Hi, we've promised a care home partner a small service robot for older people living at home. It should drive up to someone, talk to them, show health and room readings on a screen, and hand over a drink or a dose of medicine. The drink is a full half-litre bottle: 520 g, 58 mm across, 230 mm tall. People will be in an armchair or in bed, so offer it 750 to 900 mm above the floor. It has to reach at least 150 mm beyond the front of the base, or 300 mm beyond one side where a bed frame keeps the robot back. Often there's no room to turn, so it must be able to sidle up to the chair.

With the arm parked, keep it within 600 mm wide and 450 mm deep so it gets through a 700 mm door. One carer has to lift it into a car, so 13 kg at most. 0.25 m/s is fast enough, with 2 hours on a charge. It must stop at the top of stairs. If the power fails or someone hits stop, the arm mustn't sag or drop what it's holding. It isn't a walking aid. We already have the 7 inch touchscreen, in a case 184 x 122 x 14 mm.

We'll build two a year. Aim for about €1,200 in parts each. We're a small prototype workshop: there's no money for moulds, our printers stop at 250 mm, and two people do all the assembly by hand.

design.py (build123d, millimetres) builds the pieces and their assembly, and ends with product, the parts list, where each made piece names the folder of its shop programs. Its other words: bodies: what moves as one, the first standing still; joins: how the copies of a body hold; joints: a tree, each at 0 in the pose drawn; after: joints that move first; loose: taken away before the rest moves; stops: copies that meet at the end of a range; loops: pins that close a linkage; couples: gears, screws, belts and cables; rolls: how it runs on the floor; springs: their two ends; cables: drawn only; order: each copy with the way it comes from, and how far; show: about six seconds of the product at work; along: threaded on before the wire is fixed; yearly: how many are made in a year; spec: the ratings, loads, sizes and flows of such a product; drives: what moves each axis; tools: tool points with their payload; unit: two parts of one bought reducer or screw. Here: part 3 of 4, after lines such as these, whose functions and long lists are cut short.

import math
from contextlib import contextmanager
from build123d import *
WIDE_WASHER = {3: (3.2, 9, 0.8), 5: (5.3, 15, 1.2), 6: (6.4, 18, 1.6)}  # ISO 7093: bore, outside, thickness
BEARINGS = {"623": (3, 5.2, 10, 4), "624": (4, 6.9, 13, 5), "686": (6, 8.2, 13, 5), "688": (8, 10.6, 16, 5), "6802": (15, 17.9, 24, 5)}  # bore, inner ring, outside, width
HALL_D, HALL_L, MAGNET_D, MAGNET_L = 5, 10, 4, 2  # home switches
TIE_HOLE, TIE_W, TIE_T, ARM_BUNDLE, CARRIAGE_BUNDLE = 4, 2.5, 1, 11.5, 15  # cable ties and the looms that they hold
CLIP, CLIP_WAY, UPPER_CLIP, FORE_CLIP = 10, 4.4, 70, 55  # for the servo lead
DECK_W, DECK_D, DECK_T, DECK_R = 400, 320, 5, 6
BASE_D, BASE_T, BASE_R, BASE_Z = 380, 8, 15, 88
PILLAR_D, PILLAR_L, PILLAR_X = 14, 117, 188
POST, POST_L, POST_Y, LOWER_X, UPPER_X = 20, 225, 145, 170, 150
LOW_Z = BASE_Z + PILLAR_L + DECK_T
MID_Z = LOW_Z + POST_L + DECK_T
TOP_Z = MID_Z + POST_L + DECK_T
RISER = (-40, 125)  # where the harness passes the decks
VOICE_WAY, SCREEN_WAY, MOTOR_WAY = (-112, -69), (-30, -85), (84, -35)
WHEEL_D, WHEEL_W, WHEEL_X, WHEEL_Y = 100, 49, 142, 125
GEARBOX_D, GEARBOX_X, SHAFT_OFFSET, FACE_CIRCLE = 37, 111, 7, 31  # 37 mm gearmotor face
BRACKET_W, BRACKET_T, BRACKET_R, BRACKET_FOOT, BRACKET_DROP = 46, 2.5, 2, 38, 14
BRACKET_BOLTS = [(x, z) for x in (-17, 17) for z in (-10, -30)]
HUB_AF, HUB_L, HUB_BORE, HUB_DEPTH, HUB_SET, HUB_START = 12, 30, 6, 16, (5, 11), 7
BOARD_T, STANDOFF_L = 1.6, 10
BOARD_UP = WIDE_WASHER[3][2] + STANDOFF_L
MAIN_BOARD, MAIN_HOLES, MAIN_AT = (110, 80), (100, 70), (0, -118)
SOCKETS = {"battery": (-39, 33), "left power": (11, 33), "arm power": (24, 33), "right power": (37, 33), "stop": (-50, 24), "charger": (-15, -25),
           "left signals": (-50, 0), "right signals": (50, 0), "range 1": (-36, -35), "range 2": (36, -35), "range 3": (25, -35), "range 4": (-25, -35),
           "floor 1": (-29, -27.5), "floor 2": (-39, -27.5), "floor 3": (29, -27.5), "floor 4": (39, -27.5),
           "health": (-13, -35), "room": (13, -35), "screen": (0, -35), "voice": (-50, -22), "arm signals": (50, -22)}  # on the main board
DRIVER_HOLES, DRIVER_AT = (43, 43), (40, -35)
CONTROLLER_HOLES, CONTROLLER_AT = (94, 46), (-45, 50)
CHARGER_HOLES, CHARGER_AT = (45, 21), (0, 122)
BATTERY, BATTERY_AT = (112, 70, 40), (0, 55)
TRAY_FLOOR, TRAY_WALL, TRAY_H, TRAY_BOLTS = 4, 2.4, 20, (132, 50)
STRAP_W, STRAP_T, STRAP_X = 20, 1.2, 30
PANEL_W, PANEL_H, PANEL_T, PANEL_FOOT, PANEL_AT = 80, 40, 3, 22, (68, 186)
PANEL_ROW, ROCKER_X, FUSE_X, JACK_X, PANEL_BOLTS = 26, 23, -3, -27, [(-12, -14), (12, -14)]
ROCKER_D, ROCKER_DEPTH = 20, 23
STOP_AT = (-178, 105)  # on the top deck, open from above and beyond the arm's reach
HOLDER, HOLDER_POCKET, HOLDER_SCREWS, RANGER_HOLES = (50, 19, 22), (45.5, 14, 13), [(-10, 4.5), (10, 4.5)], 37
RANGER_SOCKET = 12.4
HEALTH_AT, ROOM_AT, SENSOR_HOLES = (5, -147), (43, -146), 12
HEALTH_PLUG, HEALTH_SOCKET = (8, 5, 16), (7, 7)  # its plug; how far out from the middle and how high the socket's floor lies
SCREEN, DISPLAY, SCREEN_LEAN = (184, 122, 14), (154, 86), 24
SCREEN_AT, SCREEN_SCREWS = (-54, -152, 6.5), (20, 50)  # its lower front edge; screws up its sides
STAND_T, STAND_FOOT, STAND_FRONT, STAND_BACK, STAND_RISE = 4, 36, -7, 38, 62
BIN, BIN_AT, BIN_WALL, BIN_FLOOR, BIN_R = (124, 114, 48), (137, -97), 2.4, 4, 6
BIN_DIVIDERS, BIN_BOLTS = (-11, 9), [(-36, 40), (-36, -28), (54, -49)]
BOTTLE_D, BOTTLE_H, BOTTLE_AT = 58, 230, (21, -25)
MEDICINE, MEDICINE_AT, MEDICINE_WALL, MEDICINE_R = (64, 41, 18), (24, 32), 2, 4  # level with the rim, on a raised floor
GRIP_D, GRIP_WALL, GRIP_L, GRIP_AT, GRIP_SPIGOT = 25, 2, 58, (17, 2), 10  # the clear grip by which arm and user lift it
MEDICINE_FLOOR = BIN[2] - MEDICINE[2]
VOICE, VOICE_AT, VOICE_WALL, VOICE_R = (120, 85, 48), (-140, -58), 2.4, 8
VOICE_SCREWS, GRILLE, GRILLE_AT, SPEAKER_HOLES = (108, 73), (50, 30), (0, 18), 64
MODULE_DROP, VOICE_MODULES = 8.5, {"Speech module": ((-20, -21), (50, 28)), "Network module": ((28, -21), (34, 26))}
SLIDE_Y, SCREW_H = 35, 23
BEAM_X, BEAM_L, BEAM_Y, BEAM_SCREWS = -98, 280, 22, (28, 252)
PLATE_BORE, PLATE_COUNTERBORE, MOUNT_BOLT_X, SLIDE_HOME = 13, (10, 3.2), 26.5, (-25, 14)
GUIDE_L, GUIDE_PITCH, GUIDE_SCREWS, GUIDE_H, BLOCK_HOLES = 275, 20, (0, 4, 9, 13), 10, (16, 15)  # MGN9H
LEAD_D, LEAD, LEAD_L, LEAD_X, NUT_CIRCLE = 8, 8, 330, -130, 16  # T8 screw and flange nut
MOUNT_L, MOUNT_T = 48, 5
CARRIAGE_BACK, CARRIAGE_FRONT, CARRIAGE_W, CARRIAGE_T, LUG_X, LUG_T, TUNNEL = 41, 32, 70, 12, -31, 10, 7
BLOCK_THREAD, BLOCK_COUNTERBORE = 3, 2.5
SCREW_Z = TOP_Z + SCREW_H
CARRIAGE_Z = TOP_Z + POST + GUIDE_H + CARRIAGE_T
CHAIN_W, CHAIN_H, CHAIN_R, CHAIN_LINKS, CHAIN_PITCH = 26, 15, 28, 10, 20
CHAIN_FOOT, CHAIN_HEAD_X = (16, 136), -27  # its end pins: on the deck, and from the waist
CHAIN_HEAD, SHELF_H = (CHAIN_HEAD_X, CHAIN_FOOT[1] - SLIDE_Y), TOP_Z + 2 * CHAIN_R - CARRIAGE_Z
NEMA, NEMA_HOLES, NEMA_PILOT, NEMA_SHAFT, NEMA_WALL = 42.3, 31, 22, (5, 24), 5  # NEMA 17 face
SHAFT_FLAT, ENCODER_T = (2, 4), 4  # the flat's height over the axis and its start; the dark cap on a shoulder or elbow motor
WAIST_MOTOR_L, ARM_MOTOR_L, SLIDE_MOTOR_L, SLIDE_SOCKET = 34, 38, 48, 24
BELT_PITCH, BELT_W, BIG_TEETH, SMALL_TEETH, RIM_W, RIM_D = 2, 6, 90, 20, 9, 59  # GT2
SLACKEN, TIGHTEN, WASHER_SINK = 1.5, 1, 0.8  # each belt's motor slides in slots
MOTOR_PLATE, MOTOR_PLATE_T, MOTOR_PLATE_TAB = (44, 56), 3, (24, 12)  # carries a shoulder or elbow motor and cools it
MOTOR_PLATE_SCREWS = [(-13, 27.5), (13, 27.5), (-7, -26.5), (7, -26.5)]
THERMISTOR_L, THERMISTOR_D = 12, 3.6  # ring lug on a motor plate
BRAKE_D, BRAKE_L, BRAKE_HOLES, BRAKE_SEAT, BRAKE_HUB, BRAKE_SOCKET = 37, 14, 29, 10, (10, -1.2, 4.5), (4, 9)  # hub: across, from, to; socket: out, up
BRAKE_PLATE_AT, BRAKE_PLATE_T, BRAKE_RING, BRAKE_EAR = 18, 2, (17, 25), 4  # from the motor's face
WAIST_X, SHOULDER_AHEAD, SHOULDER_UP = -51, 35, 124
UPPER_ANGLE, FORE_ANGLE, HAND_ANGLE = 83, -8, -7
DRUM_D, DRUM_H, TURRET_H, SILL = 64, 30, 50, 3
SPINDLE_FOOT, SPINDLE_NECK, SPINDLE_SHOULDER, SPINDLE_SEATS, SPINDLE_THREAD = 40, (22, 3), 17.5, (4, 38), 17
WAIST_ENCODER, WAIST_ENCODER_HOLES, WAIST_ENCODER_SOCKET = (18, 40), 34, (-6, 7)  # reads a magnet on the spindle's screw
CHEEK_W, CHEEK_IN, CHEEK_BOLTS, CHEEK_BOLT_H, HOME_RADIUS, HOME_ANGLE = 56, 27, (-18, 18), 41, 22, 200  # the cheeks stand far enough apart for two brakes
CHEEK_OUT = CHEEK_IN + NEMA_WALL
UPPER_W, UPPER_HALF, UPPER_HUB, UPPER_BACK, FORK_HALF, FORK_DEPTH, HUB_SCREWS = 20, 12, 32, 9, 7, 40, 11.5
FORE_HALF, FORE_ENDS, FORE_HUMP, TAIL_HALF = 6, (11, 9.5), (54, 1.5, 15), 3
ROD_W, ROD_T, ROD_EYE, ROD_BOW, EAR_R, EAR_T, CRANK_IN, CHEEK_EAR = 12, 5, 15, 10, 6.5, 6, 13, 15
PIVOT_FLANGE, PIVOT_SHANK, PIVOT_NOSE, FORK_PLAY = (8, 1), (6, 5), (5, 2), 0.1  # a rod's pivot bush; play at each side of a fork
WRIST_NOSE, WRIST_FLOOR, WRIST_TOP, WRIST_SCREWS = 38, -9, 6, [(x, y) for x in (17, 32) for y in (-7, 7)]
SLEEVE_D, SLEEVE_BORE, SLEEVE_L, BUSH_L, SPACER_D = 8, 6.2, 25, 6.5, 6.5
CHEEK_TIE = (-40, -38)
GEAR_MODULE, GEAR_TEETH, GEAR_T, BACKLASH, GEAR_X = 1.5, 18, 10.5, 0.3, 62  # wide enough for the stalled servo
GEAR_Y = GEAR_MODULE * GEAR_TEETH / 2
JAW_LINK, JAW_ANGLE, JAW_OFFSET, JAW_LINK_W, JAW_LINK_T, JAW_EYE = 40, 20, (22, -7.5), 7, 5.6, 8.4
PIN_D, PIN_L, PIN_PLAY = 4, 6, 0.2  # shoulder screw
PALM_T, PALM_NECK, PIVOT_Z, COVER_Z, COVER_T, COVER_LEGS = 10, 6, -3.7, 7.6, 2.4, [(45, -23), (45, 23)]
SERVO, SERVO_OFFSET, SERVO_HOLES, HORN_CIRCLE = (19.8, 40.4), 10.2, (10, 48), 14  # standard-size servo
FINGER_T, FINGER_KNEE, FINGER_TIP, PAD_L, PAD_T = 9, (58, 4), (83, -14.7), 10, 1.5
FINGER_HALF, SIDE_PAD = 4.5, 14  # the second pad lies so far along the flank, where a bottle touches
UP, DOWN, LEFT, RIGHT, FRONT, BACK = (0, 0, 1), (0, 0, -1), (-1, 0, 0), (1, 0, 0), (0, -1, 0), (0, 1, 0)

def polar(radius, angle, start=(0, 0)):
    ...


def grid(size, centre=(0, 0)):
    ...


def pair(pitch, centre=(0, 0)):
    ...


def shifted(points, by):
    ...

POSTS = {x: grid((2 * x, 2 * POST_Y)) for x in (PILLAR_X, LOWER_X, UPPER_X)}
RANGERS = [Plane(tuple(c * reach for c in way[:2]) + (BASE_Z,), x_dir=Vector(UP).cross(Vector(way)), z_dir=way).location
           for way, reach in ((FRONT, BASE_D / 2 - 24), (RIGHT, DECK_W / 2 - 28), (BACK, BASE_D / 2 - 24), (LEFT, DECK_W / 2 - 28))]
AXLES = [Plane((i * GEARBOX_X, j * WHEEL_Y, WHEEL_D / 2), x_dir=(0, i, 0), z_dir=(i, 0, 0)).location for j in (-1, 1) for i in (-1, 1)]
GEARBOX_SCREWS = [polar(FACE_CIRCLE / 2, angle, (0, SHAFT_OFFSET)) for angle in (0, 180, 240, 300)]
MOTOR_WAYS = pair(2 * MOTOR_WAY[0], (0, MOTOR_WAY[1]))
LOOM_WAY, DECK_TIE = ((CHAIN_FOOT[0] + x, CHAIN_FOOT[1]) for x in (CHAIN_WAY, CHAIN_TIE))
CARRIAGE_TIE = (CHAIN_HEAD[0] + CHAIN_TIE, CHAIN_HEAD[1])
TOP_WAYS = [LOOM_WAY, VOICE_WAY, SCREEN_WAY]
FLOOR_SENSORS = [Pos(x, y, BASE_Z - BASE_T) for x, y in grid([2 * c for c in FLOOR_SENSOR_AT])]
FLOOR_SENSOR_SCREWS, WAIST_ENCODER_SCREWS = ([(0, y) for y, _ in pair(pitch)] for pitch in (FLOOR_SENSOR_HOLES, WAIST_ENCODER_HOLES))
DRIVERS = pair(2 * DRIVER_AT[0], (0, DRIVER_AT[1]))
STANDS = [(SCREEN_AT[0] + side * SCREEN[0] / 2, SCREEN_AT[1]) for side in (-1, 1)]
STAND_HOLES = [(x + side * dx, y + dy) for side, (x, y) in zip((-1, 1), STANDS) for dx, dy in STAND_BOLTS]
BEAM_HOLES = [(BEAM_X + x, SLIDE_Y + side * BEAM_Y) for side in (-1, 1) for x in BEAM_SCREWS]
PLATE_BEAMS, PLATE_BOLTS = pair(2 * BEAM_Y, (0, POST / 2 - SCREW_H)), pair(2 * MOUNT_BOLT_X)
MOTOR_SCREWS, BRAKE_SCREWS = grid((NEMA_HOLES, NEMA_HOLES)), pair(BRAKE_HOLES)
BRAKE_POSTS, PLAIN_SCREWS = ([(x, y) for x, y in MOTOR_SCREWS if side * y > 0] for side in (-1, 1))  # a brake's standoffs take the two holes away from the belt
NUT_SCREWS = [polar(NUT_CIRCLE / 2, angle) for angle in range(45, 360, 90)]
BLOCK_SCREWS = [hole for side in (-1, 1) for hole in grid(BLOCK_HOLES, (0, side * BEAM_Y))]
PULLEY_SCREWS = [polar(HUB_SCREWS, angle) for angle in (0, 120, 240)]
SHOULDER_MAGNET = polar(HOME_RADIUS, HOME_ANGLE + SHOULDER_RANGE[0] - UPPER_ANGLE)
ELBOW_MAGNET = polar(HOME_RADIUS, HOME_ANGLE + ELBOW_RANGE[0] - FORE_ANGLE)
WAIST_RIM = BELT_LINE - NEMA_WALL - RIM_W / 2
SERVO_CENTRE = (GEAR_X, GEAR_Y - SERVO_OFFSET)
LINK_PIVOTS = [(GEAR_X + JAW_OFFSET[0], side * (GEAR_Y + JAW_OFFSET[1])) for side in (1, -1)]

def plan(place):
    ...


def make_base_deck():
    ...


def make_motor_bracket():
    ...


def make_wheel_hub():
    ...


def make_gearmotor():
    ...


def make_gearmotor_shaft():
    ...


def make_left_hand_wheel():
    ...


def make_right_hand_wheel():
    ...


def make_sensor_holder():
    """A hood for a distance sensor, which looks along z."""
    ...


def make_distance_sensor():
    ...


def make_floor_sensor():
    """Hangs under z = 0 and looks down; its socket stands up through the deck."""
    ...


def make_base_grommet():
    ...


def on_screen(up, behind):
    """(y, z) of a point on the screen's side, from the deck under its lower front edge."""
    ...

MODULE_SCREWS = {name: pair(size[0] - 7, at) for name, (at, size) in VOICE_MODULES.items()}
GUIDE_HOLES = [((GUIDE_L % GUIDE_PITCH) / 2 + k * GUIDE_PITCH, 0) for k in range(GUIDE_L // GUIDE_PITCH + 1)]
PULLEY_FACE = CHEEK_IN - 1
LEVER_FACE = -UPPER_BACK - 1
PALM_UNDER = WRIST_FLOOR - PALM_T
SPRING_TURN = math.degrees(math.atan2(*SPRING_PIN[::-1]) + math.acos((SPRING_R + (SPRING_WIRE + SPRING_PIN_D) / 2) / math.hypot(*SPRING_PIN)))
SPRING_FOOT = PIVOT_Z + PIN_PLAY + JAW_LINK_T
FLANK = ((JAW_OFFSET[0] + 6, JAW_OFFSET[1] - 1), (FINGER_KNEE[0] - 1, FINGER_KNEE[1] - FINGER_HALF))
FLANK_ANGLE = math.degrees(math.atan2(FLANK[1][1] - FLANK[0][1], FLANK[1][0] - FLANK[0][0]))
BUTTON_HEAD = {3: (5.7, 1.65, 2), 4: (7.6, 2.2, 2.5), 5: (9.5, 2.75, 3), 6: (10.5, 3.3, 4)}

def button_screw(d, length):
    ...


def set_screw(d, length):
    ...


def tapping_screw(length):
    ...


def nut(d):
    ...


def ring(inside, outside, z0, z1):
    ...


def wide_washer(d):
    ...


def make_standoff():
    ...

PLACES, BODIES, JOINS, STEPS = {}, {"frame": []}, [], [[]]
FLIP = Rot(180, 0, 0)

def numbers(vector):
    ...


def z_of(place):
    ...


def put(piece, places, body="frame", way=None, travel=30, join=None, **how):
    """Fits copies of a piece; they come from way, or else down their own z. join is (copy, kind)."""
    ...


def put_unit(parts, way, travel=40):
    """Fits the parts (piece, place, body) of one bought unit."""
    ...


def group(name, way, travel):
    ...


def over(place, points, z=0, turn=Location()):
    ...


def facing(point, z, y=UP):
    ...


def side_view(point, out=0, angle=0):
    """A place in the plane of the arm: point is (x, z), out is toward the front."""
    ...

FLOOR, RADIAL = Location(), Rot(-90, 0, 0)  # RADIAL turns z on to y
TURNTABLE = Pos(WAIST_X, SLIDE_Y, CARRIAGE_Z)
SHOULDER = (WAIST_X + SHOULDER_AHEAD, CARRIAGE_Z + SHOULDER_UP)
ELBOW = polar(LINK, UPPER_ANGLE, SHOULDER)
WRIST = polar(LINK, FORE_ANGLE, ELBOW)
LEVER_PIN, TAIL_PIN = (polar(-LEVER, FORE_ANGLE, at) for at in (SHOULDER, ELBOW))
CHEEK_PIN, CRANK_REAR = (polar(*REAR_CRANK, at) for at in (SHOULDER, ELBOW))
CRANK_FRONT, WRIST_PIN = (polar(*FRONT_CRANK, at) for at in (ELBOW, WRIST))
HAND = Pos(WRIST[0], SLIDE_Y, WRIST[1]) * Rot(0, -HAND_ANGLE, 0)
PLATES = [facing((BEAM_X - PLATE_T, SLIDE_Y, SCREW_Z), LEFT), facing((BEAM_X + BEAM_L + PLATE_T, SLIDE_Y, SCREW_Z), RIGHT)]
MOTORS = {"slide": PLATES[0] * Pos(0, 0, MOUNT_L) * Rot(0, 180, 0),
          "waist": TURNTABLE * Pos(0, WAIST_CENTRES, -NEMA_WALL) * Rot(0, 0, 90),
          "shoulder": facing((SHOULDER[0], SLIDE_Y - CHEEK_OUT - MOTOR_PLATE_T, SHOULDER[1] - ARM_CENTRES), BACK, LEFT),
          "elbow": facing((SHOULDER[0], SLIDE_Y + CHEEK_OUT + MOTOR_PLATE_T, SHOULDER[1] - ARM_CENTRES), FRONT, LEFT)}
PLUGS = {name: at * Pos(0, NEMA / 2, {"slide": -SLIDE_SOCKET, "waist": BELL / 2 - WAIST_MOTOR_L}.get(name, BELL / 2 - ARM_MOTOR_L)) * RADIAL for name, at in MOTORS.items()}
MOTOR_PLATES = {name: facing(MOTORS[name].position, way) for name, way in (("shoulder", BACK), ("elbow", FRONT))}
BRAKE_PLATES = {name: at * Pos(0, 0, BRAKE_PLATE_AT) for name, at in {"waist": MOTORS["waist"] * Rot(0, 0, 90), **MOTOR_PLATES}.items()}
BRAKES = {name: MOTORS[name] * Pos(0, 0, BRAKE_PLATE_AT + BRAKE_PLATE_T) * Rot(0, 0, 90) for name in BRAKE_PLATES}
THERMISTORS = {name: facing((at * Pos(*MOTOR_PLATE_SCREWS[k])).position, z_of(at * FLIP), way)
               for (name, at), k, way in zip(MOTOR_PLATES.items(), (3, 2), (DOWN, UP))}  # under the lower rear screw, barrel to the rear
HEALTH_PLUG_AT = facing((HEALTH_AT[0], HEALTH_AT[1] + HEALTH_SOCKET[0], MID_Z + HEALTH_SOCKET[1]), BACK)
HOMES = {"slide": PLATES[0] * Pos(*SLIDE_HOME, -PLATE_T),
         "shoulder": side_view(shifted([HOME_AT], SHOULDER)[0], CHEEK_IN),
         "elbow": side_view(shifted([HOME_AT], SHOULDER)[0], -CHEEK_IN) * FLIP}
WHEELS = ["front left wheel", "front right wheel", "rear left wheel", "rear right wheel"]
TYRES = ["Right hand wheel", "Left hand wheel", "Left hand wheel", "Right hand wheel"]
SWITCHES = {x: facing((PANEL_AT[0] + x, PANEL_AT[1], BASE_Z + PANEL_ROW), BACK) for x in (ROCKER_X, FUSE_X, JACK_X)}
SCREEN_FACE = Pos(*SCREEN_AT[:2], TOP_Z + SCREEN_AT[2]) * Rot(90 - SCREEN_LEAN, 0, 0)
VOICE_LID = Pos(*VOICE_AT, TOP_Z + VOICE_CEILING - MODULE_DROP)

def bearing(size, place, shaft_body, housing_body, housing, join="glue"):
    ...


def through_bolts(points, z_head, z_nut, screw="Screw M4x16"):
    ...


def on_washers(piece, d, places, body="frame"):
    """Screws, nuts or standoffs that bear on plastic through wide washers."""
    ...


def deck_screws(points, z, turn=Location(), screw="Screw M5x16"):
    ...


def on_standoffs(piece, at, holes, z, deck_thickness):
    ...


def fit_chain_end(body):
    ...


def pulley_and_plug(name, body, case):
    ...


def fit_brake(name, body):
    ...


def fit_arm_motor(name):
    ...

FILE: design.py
def fit_wheels():
    put("Base deck", Pos(0, 0, BASE_Z - BASE_T))
    put("Base grommet", over(FLOOR, MOTOR_WAYS, BASE_Z))
    for axle, body, tyre in zip(AXLES, WHEELS, TYRES):
        with group(body, DOWN, 50):
            put("Motor bracket", axle)
            put_unit([("Gearmotor", axle, "frame"), ("Gearmotor shaft", axle, body)], z_of(axle * FLIP), 25)
            put("Screw M3x6", over(axle, GEARBOX_SCREWS, BRACKET_T), travel=25)
            put("Wheel hub", axle * Pos(0, 0, HUB_START), body)
            put("Set screw M3x3", [axle * Pos(0, 5.5, HUB_START + z) * RADIAL for z in HUB_SET], body, travel=10)
            put(tyre, axle * Pos(0, 0, WHEEL_X - GEARBOX_X), body)
            put("Screw M4x16", axle * Pos(0, 0, HUB_START + HUB_L + 6), body, travel=50)
        bolts = [plan(axle * Pos(x, 0, z)) for x, z in BRACKET_BOLTS]
        for row in (bolts[:2], bolts[2:]):
            put("Lock nut M4", over(FLOOR, row, BASE_Z - BASE_T - BRACKET_T, FLIP), way=BACK if row[0][1] > axle.position.Y else FRONT, travel=15)
        put("Nylon washer M4", over(FLOOR, bolts, BASE_Z), travel=10)
        put("Screw M4x20", over(FLOOR, bolts, BASE_Z + 0.8))


def fit_base_electrics():
    for k, at in enumerate(RANGERS):
        with group(f"distance sensor {k + 1}", UP, 30):
            put("Sensor holder", at)
            floor = at * Pos(0, HOLDER[1] / 2, HOLDER[2] - HOLDER_POCKET[2])
            put("Distance sensor", floor)
            put("Tapping screw 9", over(floor, pair(RANGER_HOLES), 1.5))
        put("Tapping screw 16", over(FLOOR, [plan(at * Pos(x, 0, z)) for x, z in HOLDER_SCREWS], BASE_Z - BASE_T, FLIP))
    put("Floor sensor", FLOOR_SENSORS, way=DOWN)
    on_washers("Screw M3x14", 3, [screw for at in FLOOR_SENSORS for screw in over(at, FLOOR_SENSOR_SCREWS, BASE_T)])
    on_standoffs("Main board", MAIN_AT, MAIN_HOLES, BASE_Z, BASE_T)
    on_standoffs("Charger", CHARGER_AT, CHARGER_HOLES, BASE_Z, BASE_T)
    for at in DRIVERS:
        on_standoffs("Wheel driver", at, DRIVER_HOLES, BASE_Z, BASE_T)
    tray = put("Battery tray", Pos(*BATTERY_AT, BASE_Z))
    through_bolts(grid(TRAY_BOLTS, BATTERY_AT), BASE_Z + TRAY_FLOOR, BASE_Z - BASE_T, "Screw M4x20")
    put("Battery", Pos(*BATTERY_AT, BASE_Z + TRAY_FLOOR), travel=50)
    put("Strap", over(FLOOR, pair(2 * STRAP_X, BATTERY_AT), BASE_Z), join=(tray, "tie"), in_place="tied")
    panel = put("Switch panel", Pos(*PANEL_AT, BASE_Z))
    through_bolts(shifted(PANEL_BOLTS, PANEL_AT), BASE_Z + TRAY_FLOOR, BASE_Z - BASE_T, "Screw M4x20")
    put("Main switch", SWITCHES[ROCKER_X], join=(panel, "snap"))
    for piece, x, fastener in (("Fuse holder", FUSE_X, "Thin nut M12"), ("Charge socket", JACK_X, "Thin nut M8")):
        put(piece, SWITCHES[x], travel=40)
        put(fastener, SWITCHES[x] * Pos(0, 0, -PANEL_T) * FLIP, travel=40)


def fit_tower():
    put("Pillar", over(FLOOR, POSTS[PILLAR_X], BASE_Z))
    deck_screws(POSTS[PILLAR_X], BASE_Z - BASE_T, FLIP, "Screw M5x20")
    for piece, z, x, x_under in (("Low deck", LOW_Z, LOWER_X, PILLAR_X), ("Middle deck", MID_Z, UPPER_X, LOWER_X)):
        with group(piece.lower(), UP, 60):
            put(piece, Pos(0, 0, z - DECK_T))
            put("Grommet", Pos(*RISER, z))
            put("Post", over(FLOOR, POSTS[x], z))
            deck_screws(POSTS[x], z - DECK_T, FLIP)
            if z == MID_Z:
                on_standoffs("Arm controller", CONTROLLER_AT, CONTROLLER_HOLES, z, DECK_T)
                for sensor, at in (("Health sensor", HEALTH_AT), ("Room sensor", ROOM_AT)):
                    put(sensor, Pos(*at, z))
                    on_washers("Screw M3x10", 3, over(FLOOR, pair(SENSOR_HOLES, at), z - DECK_T, FLIP))
                put("Sensor plug", HEALTH_PLUG_AT, travel=10, join=("Health sensor-1", "press"))
        deck_screws(POSTS[x_under], z)


def fit_slide():
    for k, y in enumerate((SLIDE_Y - BEAM_Y, SLIDE_Y + BEAM_Y)):
        rail, feet = Pos(BEAM_X + (BEAM_L - GUIDE_L) / 2, y, TOP_Z + POST), BEAM_HOLES[2 * k:2 * k + 2]
        holes = [GUIDE_HOLES[n] for n in GUIDE_SCREWS]
        with group(f"beam {k + 1}", UP, 30):
            put("Slide beam", facing((BEAM_X, y, TOP_Z + POST / 2), RIGHT))
            put("T nut M3", over(rail, holes), way=RIGHT, travel=BEAM_L)
            put("T nut M5", over(FLOOR, feet, TOP_Z, FLIP), way=RIGHT, travel=BEAM_L)
            put_unit([("Guide rail", rail, "frame"), ("Guide block", Pos(WAIST_X, y, TOP_Z + POST), "carriage")], UP)
            put("Cap screw M3x8", over(rail, holes, 3))
        put("Nylon washer M5", over(FLOOR, feet, TOP_Z - DECK_T, FLIP), travel=10)
        deck_screws(feet, TOP_Z - DECK_T - 1, FLIP, "Screw M5x12")
    lug = facing((WAIST_X + LUG_X, SLIDE_Y, SCREW_Z), LEFT)
    with group("carriage", UP, 60):
        carriage = put("Carriage", TURNTABLE, "carriage")
        put("Magnet", facing((WAIST_X - CARRIAGE_BACK + MAGNET_L, SLIDE_Y - SLIDE_HOME[0], SCREW_Z + SLIDE_HOME[1]), LEFT), "carriage", join=(carriage, "glue"))
        put_unit([("Lead screw", facing((LEAD_X, SLIDE_Y, SCREW_Z), RIGHT), "lead screw"), ("Lead nut", lug, "carriage")], LEFT, LEAD_L)
        put("Tapping screw 13", over(lug, NUT_SCREWS, 3.5), "carriage")
        with group("waist motor", DOWN, 40):
            case, _ = put_unit([("Waist motor", MOTORS["waist"], "carriage"), ("Waist rotor", MOTORS["waist"], "waist rotor")], DOWN)
            pulley_and_plug("waist", "carriage", case)
        for piece, holes in (("Screw M3x8", PLAIN_SCREWS), ("Waist brake post", BRAKE_POSTS)):
            on_washers(piece, 3, over(BRAKE_PLATES["waist"], holes, NEMA_WALL - WASHER_SINK - BRAKE_PLATE_AT), "carriage")
        fit_chain_end("carriage")
    put("Waist spindle", TURNTABLE, "carriage")
    put("Screw M3x12", over(TURNTABLE, BLOCK_SCREWS, -BLOCK_COUNTERBORE), "carriage")
    for at in PLATES:
        plate = put("End plate", at, travel=45)
        put("Screw M5x16", over(at, PLATE_BEAMS, -PLATE_COUNTERBORE[1]))
        bearing("688", at * Pos(0, 0, -BEARINGS["688"][3]), "lead screw", "frame", plate, "press")
        put("Lock collar", at, "lead screw")
        put("Set screw M3x4", at * Pos(0, LEAD_D / 2 + 3.99, 4.5) * RADIAL, "lead screw", travel=10)
    put("Home switch", HOMES["slide"], join=("End plate-1", "glue"))
    coupling, motor = PLATES[0] * Pos(0, 0, 10), MOTORS["slide"]
    put("Coupling", coupling, "lead screw")
    put("Set screw M3x5", coupling * Pos(0, LEAD_D / 2 + 4.99, 4) * RADIAL, "lead screw", travel=10)
    with group("slide motor", LEFT, 60):
        put("Motor mount", PLATES[0])
        case, _ = put_unit([("Slide motor", motor, "frame"), ("Slide rotor", motor, "lead screw")], LEFT)
        put("Screw M3x8", over(motor, MOTOR_SCREWS, MOUNT_T), travel=60)
        put("Motor plug", PLUGS["slide"], travel=10, join=(case, "press"))
    put("Cap screw M4x55", over(PLATES[0], PLATE_BOLTS, MOUNT_L), travel=70)
    put("Set screw M3x5", coupling * Pos(0, 7, 21) * RADIAL, "lead screw", travel=10)

def fit_top_deck():
    with group("top deck", UP, 60):
        put("Top deck", Pos(0, 0, TOP_Z - DECK_T))
        put("Grommet", over(FLOOR, TOP_WAYS, TOP_Z))
        put("Stop button", Pos(*STOP_AT, TOP_Z), travel=40)
        put("Thin nut M16", Pos(*STOP_AT, TOP_Z - DECK_T) * FLIP, travel=40)
        fit_chain_end("frame")
        fit_slide()
        with group("voice box", UP, 60):
            put("Voice box", Pos(*VOICE_AT, TOP_Z))
            put("Speaker", VOICE_LID * Pos(*GRILLE_AT), way=DOWN, travel=60)
            for piece, (at, _) in VOICE_MODULES.items():
                put(piece, VOICE_LID * Pos(*at), way=DOWN, travel=60)
            put("Tapping screw 9", over(VOICE_LID, sum(MODULE_SCREWS.values(), []), -BOARD_T, FLIP), travel=60)
            put("Screw M3x20", over(VOICE_LID, pair(SPEAKER_HOLES, GRILLE_AT), MODULE_DROP + VOICE_WALL))
            put("Lock nut M3", over(VOICE_LID, pair(SPEAKER_HOLES, GRILLE_AT), -BOARD_T, FLIP), travel=60)
        put("Tapping screw 13", over(FLOOR, grid(VOICE_SCREWS, VOICE_AT), TOP_Z - DECK_T, FLIP))
    deck_screws(POSTS[UPPER_X], TOP_Z)
    with group("screen", UP, 60):
        put_unit([("Screen", SCREEN_FACE, "frame"), ("Display", SCREEN_FACE, "frame")], UP)
        for piece, way, (x, y) in zip(("Left stand", "Right stand"), (LEFT, RIGHT), STANDS):
            put(piece, Pos(x, y, TOP_Z), way=way)
            put("Screw M3x8", [facing((x + way[0] * STAND_T, y + dy, TOP_Z + z), way) for dy, z in (on_screen(up, SCREEN[2] / 2) for up in SCREEN_SCREWS)])
    through_bolts(STAND_HOLES, TOP_Z + STAND_T, TOP_Z - DECK_T)
    put("Bin", Pos(*BIN_AT, TOP_Z), travel=60)
    through_bolts(shifted(BIN_BOLTS, BIN_AT), TOP_Z + BIN_FLOOR, TOP_Z - DECK_T)


def rod_head(point, out, way, angle=0):
    """Where a rod's screw bears on its bearing; way is 1 if the head is toward the front."""
    return side_view(point, out, angle) * (FLIP if way < 0 else Location())


ROD_PINS = {"cheek": (rod_head(CHEEK_PIN, CRANK_IN - 6, -1), "turret"), "crank rear": (rod_head(CRANK_REAR, CRANK_IN - 6, -1), "bell crank"),
            "crank front": (rod_head(CRANK_FRONT, CRANK_IN + EAR_T + 6, 1), "bell crank"), "wrist": (rod_head(WRIST_PIN, CRANK_IN + EAR_T + 6, 1, HAND_ANGLE), "wrist"),
            "lever": (rod_head(LEVER_PIN, LEVER_FACE + 6, 1, FORE_ANGLE), "lever"), "tail": (rod_head(TAIL_PIN, -TAIL_HALF - 6, -1, FORE_ANGLE), "forearm")}


def pivot_bush(pin, link):
    head, body = ROD_PINS[pin]
    put("Pivot bush", head * Pos(0, 0, -BEARINGS["623"][3] - PIVOT_NOSE[1]), body, z_of(head * FLIP), 20, (link, "glue"))


def pivot_screw(pin):
    head, body = ROD_PINS[pin]
    put("Cap screw M3x12", head, body, travel=14)


def fit_rod(piece, place, body, pins, way):
    with group(body, way, 40):
        rod = put(piece, place, body)
        for pin in pins:
            bearing("623", ROD_PINS[pin][0] * Pos(0, 0, -BEARINGS["623"][3]), ROD_PINS[pin][1], body, rod)


def fit_cheek(piece, name, way):
    out = -way[1]
    with group(piece.lower(), way, 40):
        wall = put(piece, side_view(SHOULDER), "turret")
        put("Cheek bush", facing((SHOULDER[0], SLIDE_Y - out * PULLEY_FACE, SHOULDER[1]), way), "turret", join=(wall, "glue"))
        put("Insert M3", over(MOTOR_PLATES[name], MOTOR_PLATE_SCREWS, MOTOR_PLATE_T, FLIP), "turret", join=(wall, "press"))
        put("Home switch", HOMES[name], "turret", join=(wall, "glue"))
        if way == FRONT:
            pivot_bush("cheek", wall)
        fit_arm_motor(name)
    put("Screw M4x10", [facing((SHOULDER[0] + x, SLIDE_Y - out * CHEEK_OUT, CARRIAGE_Z + CHEEK_BOLT_H), way) for x in CHEEK_BOLTS], "turret")


def fit_shoulder():
    with group("turret", UP, 70):
        turret = put("Turret", TURNTABLE, "turret")
        for way in (FRONT, BACK):
            put("Insert M4", [facing((SHOULDER[0] + x, SLIDE_Y + way[1] * CHEEK_IN, CARRIAGE_Z + CHEEK_BOLT_H), way) for x in CHEEK_BOLTS], "turret", join=(turret, "press"))
        lower = TURNTABLE * Pos(0, 0, SPINDLE_SEATS[0] + BEARINGS["6802"][3])
        bearing("6802", lower * FLIP, "carriage", "turret", turret)
        put("Waist sleeve", lower, "carriage", travel=50)
        bearing("6802", TURNTABLE * Pos(0, 0, SPINDLE_SEATS[1]), "carriage", "turret", turret)
    top = TURNTABLE * Pos(0, 0, SPINDLE_SEATS[1] + BEARINGS["6802"][3])
    on_washers("Screw M6x16", 6, [top], "carriage")
    put("Encoder magnet", top * Pos(0, 0, WIDE_WASHER[6][2] + BUTTON_HEAD[6][1] / 3), "carriage", join=("Screw M6x16-1", "glue"))  # in the socket of this stainless screw
    put("Waist encoder", TURNTABLE * Pos(0, 0, TURRET_H), "turret")
    put("Tapping screw 9", over(TURNTABLE, WAIST_ENCODER_SCREWS, TURRET_H + BOARD_T), "turret")
    put("Waist belt", TURNTABLE * Pos(0, 0, WAIST_RIM + RIM_W / 2) * Rot(0, 0, 90), "carriage", in_place="wound")
    fit_brake("waist", "carriage")
    fit_cheek("Near cheek", "shoulder", FRONT)
    put("Cap screw M6x80", side_view(SHOULDER, PULLEY_FACE + BUSH_L), "turret", travel=85)
    upper, width = side_view(SHOULDER, 0, UPPER_ANGLE), BEARINGS["686"][3]
    with group("upper arm", BACK, 80):
        arm = put("Upper arm", upper, "upper arm")
        put("Insert M3", over(upper, PULLEY_SCREWS, UPPER_HALF), "upper arm", join=(arm, "press"))
        pulley = put("Shoulder pulley", upper, "upper arm")
        put("Countersunk M3x20", over(upper, PULLEY_SCREWS, PULLEY_FACE), "upper arm")
        put("Magnet", upper * Pos(*SHOULDER_MAGNET, PULLEY_FACE - MAGNET_L), "upper arm", join=(pulley, "glue"))
        bearing("686", upper * Pos(0, 0, width - UPPER_BACK) * FLIP, "turret", "upper arm", arm)
        put("Shoulder sleeve", upper * Pos(0, 0, width - UPPER_BACK), "turret", travel=40)
        bearing("686", upper * Pos(0, 0, PULLEY_FACE - width), "turret", "upper arm", pulley)
    fit_rod("Level rod", side_view(CHEEK_PIN, CRANK_IN - 1, UPPER_ANGLE) * FLIP, "rear rod", ("cheek", "crank rear"), BACK)
    pivot_screw("cheek")
    put("Shim 6", side_view(SHOULDER, -UPPER_BACK) * FLIP, "turret", travel=50)
    lever = side_view(SHOULDER, 0, FORE_ANGLE)
    with group("lever", BACK, 60):
        pulley = put("Elbow pulley", lever, "lever")
        put("Magnet", lever * Pos(*ELBOW_MAGNET, MAGNET_L - PULLEY_FACE) * FLIP, "lever", join=(pulley, "glue"))
        bearing("686", lever * Pos(0, 0, LEVER_FACE - width), "turret", "lever", pulley)
        put("Spacer 6", lever * Pos(0, 0, LEVER_FACE - width) * FLIP, "turret")
        bearing("686", lever * Pos(0, 0, width - PULLEY_FACE) * FLIP, "turret", "lever", pulley)
    fit_cheek("Far cheek", "elbow", BACK)
    put("Lock nut M6", side_view(SHOULDER, -PULLEY_FACE - BUSH_L) * FLIP, "turret")
    put("Arm belt", [side_view(SHOULDER, side * (PULLEY_FACE - RIM_W / 2), -90) for side in (1, -1)], "turret", in_place="wound")


def fit_forearm():
    width, ahead = BEARINGS["624"][3], (polar(1, FORE_ANGLE)[0], 0, polar(1, FORE_ANGLE)[1])
    with group("forearm", UP, 180):
        arm = put("Forearm", side_view(ELBOW, 0, FORE_ANGLE), "forearm")
        pivot_bush("tail", arm)
        for point, body in ((ELBOW, "upper arm"), (WRIST, "wrist")):
            bearing("624", side_view(point, width - FORE_HALF) * FLIP, body, "forearm", arm)
            put("Spacer 4", side_view(point, width - FORE_HALF), body)
            bearing("624", side_view(point, FORE_HALF - width), body, "forearm", arm)
        fit_rod("Drive rod", side_view(LEVER_PIN, LEVER_FACE + 1, UPPER_ANGLE), "drive rod", ("lever", "tail"), BACK)
        pivot_screw("tail")
    pivot_bush("lever", "Elbow pulley-1")
    pivot_screw("lever")
    with group("bell crank", FRONT, 50):
        crank = put("Bell crank", side_view(ELBOW), "bell crank")
        bearing("624", side_view(ELBOW, CRANK_IN + EAR_T - width), "upper arm", "bell crank", crank)
        pivot_bush("crank rear", crank)
        pivot_bush("crank front", crank)
        put("Cap screw M4x40", side_view(ELBOW, CRANK_IN + EAR_T), "upper arm", travel=50)
        put("Spacer 4", side_view(ELBOW, UPPER_HALF), "upper arm", BACK, 40)
    put("Lock nut M4", side_view(ELBOW, -UPPER_HALF) * FLIP, "upper arm")
    pivot_screw("crank rear")
    with group("wrist", ahead, 50):
        wrist = put("Wrist", side_view(WRIST, 0, HAND_ANGLE), "wrist")
        put("Insert M3", over(HAND, WRIST_SCREWS, WRIST_FLOOR, FLIP), "wrist", join=(wrist, "press"))
        pivot_bush("wrist", wrist)
    put("Cap screw M4x30", side_view(WRIST, UPPER_HALF), "wrist", travel=40)
    put("Lock nut M4", side_view(WRIST, -UPPER_HALF) * FLIP, "wrist")
    fit_rod("Level rod", side_view(CRANK_FRONT, CRANK_IN + EAR_T + 1, FORE_ANGLE), "front rod", ("crank front", "wrist"), FRONT)
    for pin in ("crank front", "wrist"):
        pivot_screw(pin)


JAWS = {name: dict(side=side, gear=(GEAR_X, side * GEAR_Y), link=pivot, knuckle=polar(JAW_LINK, side * JAW_ANGLE, (GEAR_X, side * GEAR_Y)), joint=polar(JAW_LINK, side * JAW_ANGLE, pivot))
        for name, side, pivot in zip(("far", "near"), (1, -1), LINK_PIVOTS)}
PADS = [facing((FINGER_TIP[0] - PAD_L / 2, FINGER_TIP[1], 0), FRONT), facing(polar(SIDE_PAD, FLANK_ANGLE, FLANK[0]), polar(1, FLANK_ANGLE - 90))]


GRIP_SPRING = HAND * Pos(GEAR_X, -GEAR_Y, SPRING_FOOT) * Rot(0, 0, SPRING_TURN - JAW_ANGLE)


def fit_gripper():
    servo = HAND * Pos(GEAR_X, GEAR_Y, PALM_UNDER)
    with group("gripper", z_of(HAND * FLIP), 50):
        palm = put("Palm", HAND, "wrist")
        put("Insert M3", over(HAND, grid(SERVO_HOLES, SERVO_CENTRE), PALM_UNDER, FLIP), "wrist", join=(palm, "press"))
        put("Insert M3", over(HAND, LINK_PIVOTS + [JAWS["near"]["gear"]], PIVOT_Z), "wrist", join=(palm, "press"))
        put_unit([("Servo", servo, "wrist"), ("Servo horn", servo * Rot(0, 0, JAW_ANGLE), "far gear")], z_of(HAND * FLIP))
        put("Screw M3x6", over(HAND, grid(SERVO_HOLES, SERVO_CENTRE), PALM_UNDER - 2.5, FLIP), "wrist", travel=40)
        for name, jaw in JAWS.items():
            gear_at, link_at = (HAND * Pos(*jaw[end], PIVOT_Z + PIN_PLAY) * Rot(0, 0, jaw["side"] * JAW_ANGLE) for end in ("gear", "link"))
            if name == "far":
                put("Servo gear link", gear_at, "far gear")
                put("Screw M3x8", over(gear_at, [(0, y) for y, _ in pair(HORN_CIRCLE)], JAW_LINK_T), "far gear")
            else:
                put("Idler gear link", gear_at, "near gear")
                put("Shoulder screw", HAND * Pos(*jaw["gear"], PIVOT_Z), "wrist")
            put("Plain link", link_at, f"{name} link")
            put("Shoulder screw", HAND * Pos(*jaw["link"], PIVOT_Z), "wrist")
            at, body = HAND * Pos(*jaw["knuckle"], PIVOT_Z - FINGER_T / 2) * (FLIP if name == "near" else Location()), f"{name} finger"
            with group(body, z_of(HAND * FLIP), 30):
                finger = put("Finger", at, body)
                put("Insert M3", over(HAND, (jaw["knuckle"], jaw["joint"]), PIVOT_Z), body, join=(finger, "press"))
                for pad in PADS:
                    put("Finger pad", at * pad, body, travel=10, join=(finger, "glue"))
            put("Shoulder screw", over(HAND, (jaw["knuckle"], jaw["joint"]), PIVOT_Z), body)
        put("Grip spring", GRIP_SPRING, "near gear")
        with group("gear cover", z_of(HAND), 30):
            cover = put("Gear cover", HAND, "wrist")
            put("Insert M3", over(HAND, COVER_LEGS, WRIST_FLOOR, FLIP), "wrist", join=(cover, "press"))
        put("Screw M3x14", over(HAND, COVER_LEGS, PALM_UNDER, FLIP), "wrist")
        put("Spring cap", HAND * Pos(GEAR_X, -GEAR_Y, COVER_Z + COVER_T), "wrist", join=(cover, "glue"))
    put("Screw M3x14", over(HAND, WRIST_SCREWS, PALM_UNDER, FLIP), "wrist")


TIES = {"deck": Pos(*DECK_TIE, TOP_Z) * Rot(0, 0, -90), "carriage": TURNTABLE * Pos(*CARRIAGE_TIE, SHELF_H) * Rot(0, 0, 90),
        "cheek": facing(side_view(shifted([CHEEK_TIE], SHOULDER)[0], -CHEEK_OUT).position, BACK)}
CLIPS = {"upper arm": side_view(polar(UPPER_CLIP, UPPER_ANGLE, SHOULDER), -UPPER_HALF, UPPER_ANGLE) * FLIP, "forearm": side_view(polar(FORE_CLIP, FORE_ANGLE, ELBOW), -FORE_HALF, FORE_ANGLE) * FLIP}


def fit_ties():
    for piece, name, body, plate in (("Carriage tie", "deck", "frame", "Top deck-1"), ("Carriage tie", "carriage", "carriage", "Carriage-1"), ("Arm tie", "cheek", "turret", "Far cheek-1")):
        put(piece, TIES[name], body, join=(plate, "tie"), in_place="tied")
    for body, at in CLIPS.items():
        put("Lead clip", at, body, travel=10, join=(f"{body.capitalize()}-1", "glue"))


def fit_loads():
    floor = Pos(*BIN_AT, TOP_Z + BIN_FLOOR)
    shelf = Pos(*BIN_AT, TOP_Z + MEDICINE_FLOOR) * Pos(*MEDICINE_AT)
    with group("medicine", UP, 40):
        box = put("Medicine box", shelf, "medicine")
        put("Box grip", shelf * Pos(*GRIP_AT, MEDICINE_WALL), "medicine", join=(box, "glue"))
    bottle = put("Bottle", floor * Pos(*BOTTLE_AT), "bottle", travel=60)
    put("Bottle cap", floor * Pos(*BOTTLE_AT, BOTTLE_H), "bottle", join=(bottle, "press"))


for stage in (fit_wheels, fit_base_electrics, fit_tower, fit_top_deck, fit_shoulder, fit_forearm, fit_gripper, fit_ties, fit_loads):
    stage()


# Supply
#   11.1 V, 7.7 A with every drive at its limit: lithium pack with its protection board > 10 A fuse > 20 A main switch > main board.
#   11.1 V behind the stop relay (16 A), on three XT30 plugs: every motor, the servo and the brakes' coils. The stop button carries only the relay's coil.
#     A plugged-in charger, a reset or a silent arm controller opens the relay too. Then the springs set the three brakes and keep the jaws on their load.
#     Left and right dual H-bridge driver, 0.8 A each: a resistor limits each gearmotor to 0.4 A.
#     Arm controller, 4.8 A. Slide stepper at 0.7 A, which keeps its thrust at 110 N, under the 140 N that a hand bears; waist at 1.3 A; shoulder and elbow at 1.4 A.
#     Three brakes of 5 W, each on an output of its own. A brake lifts once its motor holds, and sets before the motor lets go.
#     These three steppers are dead whenever the arm waits, loaded or not. They run only to move and for 30 s to offer a load, 3 K an errand,
#     and not at all while the thermistor on either motor plate reads over 50 C.
#   6 V, 3 A from the arm controller's regulator, behind the relay: gripper servo, 2 A stall.
#   5 V, 3 A from the main board: screen, speech and network modules, distance and room sensors; the arm controller's logic, encoders and home switches, which count on through a stop.
#   3.3 V, 0.5 A from the main board: microcontroller, gyro, wheel encoders, floor sensors, health sensor.
#   12.6 V, 2 A for charging: socket (15 to 24 V adapter) > charger, with its own fuse and blocking diode > the 10 A fuse > pack. The open socket is dead.
# Signals
#   Each gearmotor: one six-core lead to its driver, which passes the encoder on to the main board's timers and its current to an analogue input.
#   Arm controller, which takes orders from the main board over a serial line: four steppers, three brakes, the servo, two thermistors,
#     the home switches of slide, shoulder and elbow, the encoders of the shoulder and elbow motors, and the absolute encoder of the waist.
#   Distance sensors: analogue inputs. Floor sensors: digital inputs. Health and room sensors: I2C. Screen, speech and network modules: serial lines.
#   Charger: its return, and a sense wire from the socket's centre pin.
#   No lead fits a socket of another voltage: health and floor sensors (3.3 V) have JST ZH plugs, the 5 V units PH, the charger XH, and only the wheel drivers 11 ways.

CABLES, CORE, THIN = [], 1.2, 2.4


def cable(d, finish, *stops):
    """A sheathed lead of several cores, or a single core; stops are (point, direction) on the frame, or (point, direction, body)."""
    CABLES.append({"d": d, "finish": finish + " plastic", "through": [[(body or ["frame"])[0], numbers(point), numbers(Vector(way).normalized())] for point, way, *body in stops]})


def ribbon(colours, *stops):
    """Single cores side by side along y."""
    for k, colour in enumerate(colours):
        aside = Vector(BACK) * (k - (len(colours) - 1) / 2) * CORE
        cable(CORE, colour, *[(Vector(point) + aside, *rest) for point, *rest in stops])


def socket(name, across=0):
    x, y = shifted([SOCKETS[name]], MAIN_AT)[0]
    return (x + across, y, BASE_Z + BOARD_UP + BOARD_T)


def above(point, z):
    return (point[0], point[1], z)


def wire_base():
    pack, side = BASE_Z + TRAY_FLOOR + BATTERY[2] - 8, BATTERY_AT[0] + BATTERY[0] / 2
    tails = {x: (SWITCHES[x] * Pos(0, 0, -depth)).position for x, depth in ((ROCKER_X, ROCKER_DEPTH), (FUSE_X, 31), (JACK_X, 13))}
    cable(3, "red", ((side + 8, BATTERY_AT[1] + 2.5, pack), RIGHT), ((side + 26, 80, pack), BACK), (tails[FUSE_X] - Vector(0, 12, 0), BACK), (tails[FUSE_X], BACK))
    cable(3, "red", (tails[FUSE_X] + Vector(1.5, 3, 0), RIGHT), (tails[ROCKER_X] - Vector(3.5, 0, 0), BACK))
    cable(3, "red", (tails[ROCKER_X] + Vector(3.5, 0, 0), FRONT), ((98, 20, 130), FRONT), ((10, -66, 140), LEFT), (above(socket("battery", 2.5), 116), DOWN), (socket("battery", 2.5), DOWN))
    cable(3, "black", ((side + 8, BATTERY_AT[1] - 2.5, pack), RIGHT), ((side + 28, 28, 130), FRONT), ((0, -60, 145), LEFT), (above(socket("battery", -2.5), 116), DOWN), (socket("battery", -2.5), DOWN))
    top = BASE_Z + BOARD_UP + 9
    inlet, outlet = (Vector(CHARGER_AT[0] + x, CHARGER_AT[1], top) for x in (21, -21))
    cable(3, "black", (tails[JACK_X], FRONT), ((33, 142, 124), (-0.5, -1, 0.2)), (inlet, DOWN))
    cable(3, "red", (outlet + Vector(0, 3, 0), UP), ((10, 132, 136), (1, 0.3, 0)), (tails[FUSE_X] + Vector(-1.5, 3, 0), RIGHT))
    cable(3, "black", (outlet - Vector(0, 3, 0), UP), ((-22, 90, 146), FRONT), ((-17, -105, 146), FRONT), (socket("charger", -1.25), DOWN))
    cable(CORE, "red", (tails[JACK_X] + Vector(2.2, 0, 0), FRONT), ((44, 140, 146), (0, -1, 0.5)), ((-8, 60, 148), (-0.1, -1, 0)), ((-13, -105, 143), FRONT), (socket("charger", 2.5), DOWN))
    for name, i, (x, y) in zip(("left", "right"), (-1, 1), DRIVERS):
        start, end = Vector(socket(f"{name} power")), Vector(x - i * 8, y - 20, top)
        cable(4, "red", (start, UP), (above(tuple((start + end) / 2), 122), (end.X - start.X, end.Y - start.Y, 0)), (end, DOWN))
        cable(4, "grey", (socket(f"{name} signals"), UP), ((i * 49, y - 52, 132), BACK), ((x + i * 8, y - 20, top), DOWN))
        for j in (-1, 1):
            way, end = (i * MOTOR_WAY[0], MOTOR_WAY[1] + 3 * j), (i * (GEARBOX_X - 58), j * WHEEL_Y, WHEEL_D / 2 + 19.5)
            cable(4, "black", ((x - j * i * 7, y + 20, top), UP), ((i * 66, y + 12 + 5 * j, 130), (i, -0.5, 0)), (above(way, BASE_Z + 6), DOWN), (above(way, BASE_Z - BASE_T - 4), DOWN),
                  ((i * 50, j * 66 - 8, 58), (-i, j, 0)), ((i * 30, j * (WHEEL_Y - 20), 66), (0, j, 0)), (end, (i, 0, 0)))
    routes = {1: [((-18, -166, 128), (3, -2, 0))], 2: [((90, -120, 132), (1, 1, 0)), ((160, -25, 128), (1, 1, 0))],
              3: [((100, -60, 150), BACK), ((60, 115, 148), LEFT), ((4, 158, 132), (-0.3, 1, -0.3))], 4: [((-90, -120, 134), (-1, 1, 0)), ((-160, -25, 128), (-1, 1, 0))]}
    for (k, route), at in zip(routes.items(), RANGERS):
        mouth = at * Pos(0, HOLDER[1] / 2 + RANGER_SOCKET, HOLDER[2] - HOLDER_POCKET[2] + 3)
        cable(3, "white", (socket(f"range {k}"), UP), *route, (mouth.position, DOWN))
    for k, at in enumerate(FLOOR_SENSORS, 1):
        (x, y), start = plan(at), socket(f"floor {k}")
        i, j = math.copysign(1, x), math.copysign(1, y)
        front = [((i * 62, -174, 116), (i, -0.5, -0.5)), ((i * 118, -179, 91), (i, 0, 0)), ((i * 168, -176, 100), (i, 0.3, 0.2))]
        rear = [((i * 72, -110, 140), (i * 0.4, 1, 0)), ((i * 104, 0, 141), (i * 0.3, 1, 0)), ((i * 160, 72, 96), (i, 0.8, -0.3)), ((i * 176, 115, 91), BACK), ((i * 177, 156, 101), (i * 0.2, 1, 0.2))]
        cable(THIN, "grey", (start, UP), *(front if j < 0 else rear), ((x, y, BASE_Z), DOWN))  # round the wheel's window


def wire_tower():
    def riser(name, k, top):
        at, start = polar(5.3, 60 * k, RISER) if k < 6 else RISER, socket(name)
        return [(start, UP), (((start[0] + at[0]) / 2, -20, 152 + 4.5 * k), BACK), (above(at, LOW_Z - 14), UP), (above(at, top), UP)]

    def to_controller(name, k, high):
        plug, _ = output(name)
        return [*riser(name, k, MID_Z + high), ((plug[0] - 8, 100, MID_Z + 38 + high), (0.3, -1, 0)), (plug, DOWN)]

    for colour, side in (("black", LEFT), ("red", RIGHT)):  # two cores of 1 mm2
        cable(THIN, colour, *[(Vector(point) + Vector(side) * THIN / 2, way) for point, way in to_controller("arm power", 4, 25)])
    cable(3, "grey", *to_controller("arm signals", 6, 32))
    cable(3, "black", *riser("stop", 1, MID_Z + 75), ((-110, 118, TOP_Z - 85), (-1, -0.2, 0.3)), ((*STOP_AT, TOP_Z - 30), UP))
    cable(3, "black", *riser("health", 5, MID_Z + 8), ((12, 90, MID_Z + 14), (0.5, -1, -0.2)), ((20, 0, MID_Z + 3), FRONT), into(HEALTH_PLUG_AT, HEALTH_PLUG[2], "frame"))
    cable(3, "white", *riser("room", 0, MID_Z + 12), ((20, 100, MID_Z + 20), (1, -1, -0.3)), ((42, 0, MID_Z + 2), FRONT), ((ROOM_AT[0], ROOM_AT[1] + 12, MID_Z + 6), FRONT))
    inlet = (SCREEN_FACE * Pos(24, 55, -SCREEN[2] - 4)).position
    cable(4, "black", *riser("screen", 2, MID_Z + 70), ((-32, 10, TOP_Z - 70), FRONT), (above(SCREEN_WAY, TOP_Z - 10), UP), (above(SCREEN_WAY, TOP_Z + 15), UP), (inlet, z_of(SCREEN_FACE)))
    speech, network = ((VOICE_LID * Pos(at[0], at[1] + size[1] / 2 - 3.5, -8)).position for at, size in VOICE_MODULES.values())
    cable(4, "black", *riser("voice", 3, MID_Z + 60), ((-80, 10, TOP_Z - 85), FRONT), (above(VOICE_WAY, TOP_Z - 10), UP), (network, UP))
    ribbon(("red", "black", "white", "yellow"), (network - Vector(6, 0, 0), DOWN), (((speech.X + network.X) / 2, speech.Y, TOP_Z + 12), LEFT), (speech + Vector(5, 0, 0), UP))
    ribbon(("red", "black"), (speech - Vector(5, 0, 0), DOWN), ((speech.X + 6, speech.Y + 12, TOP_Z + 16), (1, 1, 0)), ((VOICE_LID * Pos(*GRILLE_AT, -8)).position, UP))


OUTPUTS = [["slide home", "shoulder home", "elbow home", "shoulder encoder", "elbow encoder", "waist encoder", "shoulder heat", "elbow heat", "servo"],
           ["slide motor", "shoulder motor", "elbow motor", "waist motor", "shoulder brake", "elbow brake", "waist brake", "arm power", "arm signals"]]  # the arm controller's sockets


def output(name, across=0):
    row, k = next((row, names.index(name)) for row, names in enumerate(OUTPUTS) if name in names)
    return ((CONTROLLER_AT[0] + 8.5 * (k - 4) + across, CONTROLLER_AT[1] + 14 + 7 * row, MID_Z + BOARD_UP + 21), UP)


def into(place, depth, body):
    return ((place * Pos(0, 0, depth)).position, z_of(place * FLIP), body)


def tied(name, bundle, body="frame"):
    return ((TIES[name] * Pos(0, 0, bundle / 2)).position, TIES[name].y_axis.direction, body)


def in_loom(place, stops):
    """The stops of the core that lies at place in a loom's section."""
    across, course = Vector(BACK), []
    for point, way, *body in stops:
        way = Vector(way).normalized()
        across = (across - way * across.dot(way)).normalized()
        course.append((Vector(point) + across * place[0] + across.cross(way) * place[1], way, *body))
    return course


# The fourteen leads of carriage and arm are tied to the top deck, run through the cable chain, and are tied again on the carriage: nothing slides in a grommet.
# The arm's twelve go on in spiral wrap, in a loop that takes up the waist's turn, to the tie on the far cheek.

LOOM = {"shoulder motor": (0, -2), "elbow motor": (0, 2), "waist motor": (5.5, 0), "waist brake": (-5.6, 0), "shoulder heat": (0, -4.6), "elbow heat": (-1.3, 4.4), "servo": (0, 4.6),
        "shoulder encoder": (3.2, -2.4), "waist encoder": (2.5, 0), "elbow encoder": (3.2, 2.4),
        "shoulder home": (-2.8, -3.6), "shoulder brake": (-3.1, -1.2), "elbow brake": (-3.1, 1.2), "elbow home": (-2.8, 3.6)}  # where each lies in the loom's section
CHAIN_RUNS = CHAIN_LINKS * CHAIN_PITCH - math.pi * CHAIN_R
CHAIN_BEND = (CHAIN_FOOT[0] + WAIST_X + CHAIN_HEAD_X + CHAIN_RUNS) / 2  # the centre of its bend, which moves half as far as the carriage


def in_chain(x, up, way, body="carriage"):
    return ((x, CHAIN_FOOT[1], TOP_Z + CHAIN_H / 2 + up), way, body)


def on_carriage(x, y, up, way):
    return ((WAIST_X + x, SLIDE_Y + y, CARRIAGE_Z + up), way, "carriage")


CHAIN = [in_chain(CHAIN_FOOT[0], 0, RIGHT, "frame"), in_chain(CHAIN_BEND + CHAIN_R, CHAIN_R, UP), in_chain(CHAIN_BEND, 2 * CHAIN_R, LEFT), in_chain(WAIST_X + CHAIN_HEAD_X, 2 * CHAIN_R, LEFT)]
TRUNK = [(above(LOOM_WAY, TOP_Z - 50), UP), (above(LOOM_WAY, TOP_Z + 3), UP), (((LOOM_WAY[0] + DECK_TIE[0]) / 2 - 6, LOOM_WAY[1], TOP_Z + 20), RIGHT), tied("deck", CARRIAGE_BUNDLE),
         *CHAIN, tied("carriage", CARRIAGE_BUNDLE, "carriage")]


def loom_lead(name, d, loom, *stops):
    cable(d, "black", output(name), *in_loom(LOOM[name], loom), *stops)


def into_brake(name, body):
    return into(BRAKES[name] * Pos(0, 0, BRAKE_SOCKET[1]) * Rot(0, 90, 0), BRAKE_D / 2 + BRAKE_SOCKET[0], body)


def wire_slide():
    def round_the_edge(y, up):
        return [((-150, y + 15, TOP_Z - 100), LEFT), ((-215, y, TOP_Z - 20), UP), ((-215, y, SCREW_Z + up - 20), UP), ((-198, y, SCREW_Z + up), RIGHT)]

    cable(4, "black", output("slide motor"), *round_the_edge(SLIDE_Y, 48), into(PLUGS["slide"], 7, "frame"))
    cable(THIN, "black", output("slide home"), *round_the_edge(SLIDE_Y - SLIDE_HOME[0], 30), ((-150, SLIDE_Y - SLIDE_HOME[0], SCREW_Z + 24), (1, 0, -0.3)), into(HOMES["slide"], HALL_L, "frame"))
    cable(CHAIN_H, "black", *CHAIN)
    loom_lead("waist motor", 4, TRUNK, on_carriage(-84, 92, 2, (-0.1, -0.6, -1)), on_carriage(-62, 66, -31, (1, -0.5, -0.3)), into(PLUGS["waist"], 7, "carriage"))
    loom_lead("waist brake", THIN, TRUNK, on_carriage(-82, 88, 30, (0, -1, 0.1)), on_carriage(-60, 66, 25, (1, -0.3, 0)), into_brake("waist", "carriage"))

def wire_arm():
    def beside(at, out, angle, body):
        return (side_view(at, out).position, (polar(1, angle)[0], 0, polar(1, angle)[1]), body)

    def clipped(body):
        return ((CLIPS[body] * Pos(0, 0, 1 + CLIP_WAY / 2)).position, CLIPS[body].x_axis.direction, body)

    def on_turret(ahead, y, up, way):
        return ((SHOULDER[0] + ahead, SLIDE_Y + y, SHOULDER[1] + up), way, "turret")

    loop = [on_carriage(-96, 78, 14, (-0.1, -1, -0.5)), on_carriage(-76, 48, -6, (1, -0.5, 0.2)), on_carriage(-50, 43, 32, (0.55, -0.1, 1)), tied("cheek", ARM_BUNDLE, "turret")]
    loom = TRUNK + loop
    cable(ARM_BUNDLE, "black", *loop)  # spiral wrap
    across = [on_turret(-50, 22, -20, (-0.2, -1, -0.1)), on_turret(-50, -8, -32, (0.1, -1, -0.5))]  # behind the lever's sweep, to the near side
    routes = {"shoulder motor": (2, (-46, -52, -47, (0.3, -1, -0.2))), "elbow motor": (0, (-44, 54, -21, (-0.4, 1, -0.1)), (-48, 69, -37, DOWN)),
              "shoulder encoder": (2, (-46, -58, -43, (0.3, -1, -0.2))), "elbow encoder": (0, (-43, 58, -17, (-0.3, 1, -0.1)), (-44, 76, -35, DOWN)),
              "shoulder home": (2, (-38, -46, -22, (0.6, -0.5, 1))), "elbow home": (0, (-38, 48, -16, (0.3, 0.6, 1))),
              "shoulder brake": (1, (-46, -1, -38, (0.3, -0.4, -1))), "elbow brake": (1, (-46, 9, -38, (0.3, -0.2, -1))),
              "shoulder heat": (2, (-42, -32, -62, (0.3, -0.5, -1))), "elbow heat": (0, (-38, 48, -29, BACK), (-38, 52, -60, DOWN)),
              "waist encoder": (1, (-50, 3, -42, (0.4, -0.2, -1)))}  # how far each goes with that bundle, and its own stops

    def turret_lead(name, d, end):
        shared, *own = routes[name]
        loom_lead(name, d, loom + across[:shared], *[on_turret(*stop) for stop in own], end)

    for name in MOTOR_PLATES:
        ends = {"motor": (4, into(PLUGS[name], 7, "turret")), "home": (THIN, into(HOMES[name], HALL_L, "turret")), "brake": (THIN, into_brake(name, "turret")),
                "encoder": (THIN, into(MOTORS[name] * Pos(0, 0, -ARM_MOTOR_L - ENCODER_T / 2) * RADIAL, NEMA / 2, "turret")),
                "heat": (CORE, into(THERMISTORS[name] * Pos(0, 0, THERMISTOR_D / 2) * Rot(0, 90, 0), THERMISTOR_L, "turret"))}
        for part, (d, end) in ends.items():
            turret_lead(f"{name} {part}", d, end)
    turret_lead("waist encoder", THIN, into(TURNTABLE * Pos(WAIST_ENCODER_SOCKET[0], 0, TURRET_H), WAIST_ENCODER_SOCKET[1], "turret"))
    lead = [on_turret(-50, 41, 22, UP), beside(polar(50, UPPER_ANGLE + 32, SHOULDER), -38, UPPER_ANGLE - 80, "upper arm"), clipped("upper arm"),
            beside(polar(12, UPPER_ANGLE + 45, ELBOW), -20, UPPER_ANGLE - 45, "upper arm"), clipped("forearm"), beside(polar(92, FORE_ANGLE - 20, ELBOW), -10, FORE_ANGLE - 70, "forearm"),
            ((HAND * Pos(10, 12, -56)).position, RIGHT, "wrist"), ((HAND * Pos(GEAR_X - SERVO[0] / 2, 14, -40)).position, RIGHT, "wrist")]
    for k, colour in enumerate(("brown", "red", "orange")):
        cable(CORE, colour, output("servo", (k - 1) * 2.5), *in_loom(polar(k * CORE, -15, LOOM["servo"]), loom), *in_loom(((k - 1) * CORE, 0), lead))


for stage in (wire_base, wire_tower, wire_slide, wire_arm):
    stage()


if __name__ == "__main__":
    def copies(name, piece):
        return [place * piece for place in PLACES[name]]

    assembly = Compound(children=[
        *copies("Base deck", make_base_deck()),  # Base deck
        *copies("Base grommet", make_base_grommet()),  # Base grommet
        *copies("Motor bracket", make_motor_bracket()),  # Motor bracket
        *copies("Gearmotor", make_gearmotor()),  # Gearmotor
        *copies("Gearmotor shaft", make_gearmotor_shaft()),  # Gearmotor shaft
        *copies("Screw M3x6", button_screw(3, 6)),  # Screw M3x6
        *copies("Wheel hub", make_wheel_hub()),  # Wheel hub
        *copies("Set screw M3x3", set_screw(3, 3)),  # Set screw M3x3
        *copies("Set screw M3x4", set_screw(3, 4)),  # Set screw M3x4
        *copies("Right hand wheel", make_right_hand_wheel()),  # Right hand wheel
        *copies("Screw M4x16", button_screw(4, 16)),  # Screw M4x16
        *copies("Lock nut M4", nut(4)),  # Lock nut M4
        *copies("Nylon washer M4", ring(4.3, 9, 0, 0.8)),  # Nylon washer M4
        *copies("Screw M4x20", button_screw(4, 20)),  # Screw M4x20
        *copies("Left hand wheel", make_left_hand_wheel()),  # Left hand wheel
        *copies("Sensor holder", make_sensor_holder()),  # Sensor holder
        *copies("Distance sensor", make_distance_sensor()),  # Distance sensor
        *copies("Tapping screw 9", tapping_screw(9.5)),  # Tapping screw 9
        *copies("Tapping screw 13", tapping_screw(13)),  # Tapping screw 13
        *copies("Tapping screw 16", tapping_screw(16)),  # Tapping screw 16
        *copies("Floor sensor", make_floor_sensor()),  # Floor sensor
        *copies("Wide washer M3", wide_washer(3)),  # Wide washer M3
        *copies("Standoff", make_standoff()),  # Standoff
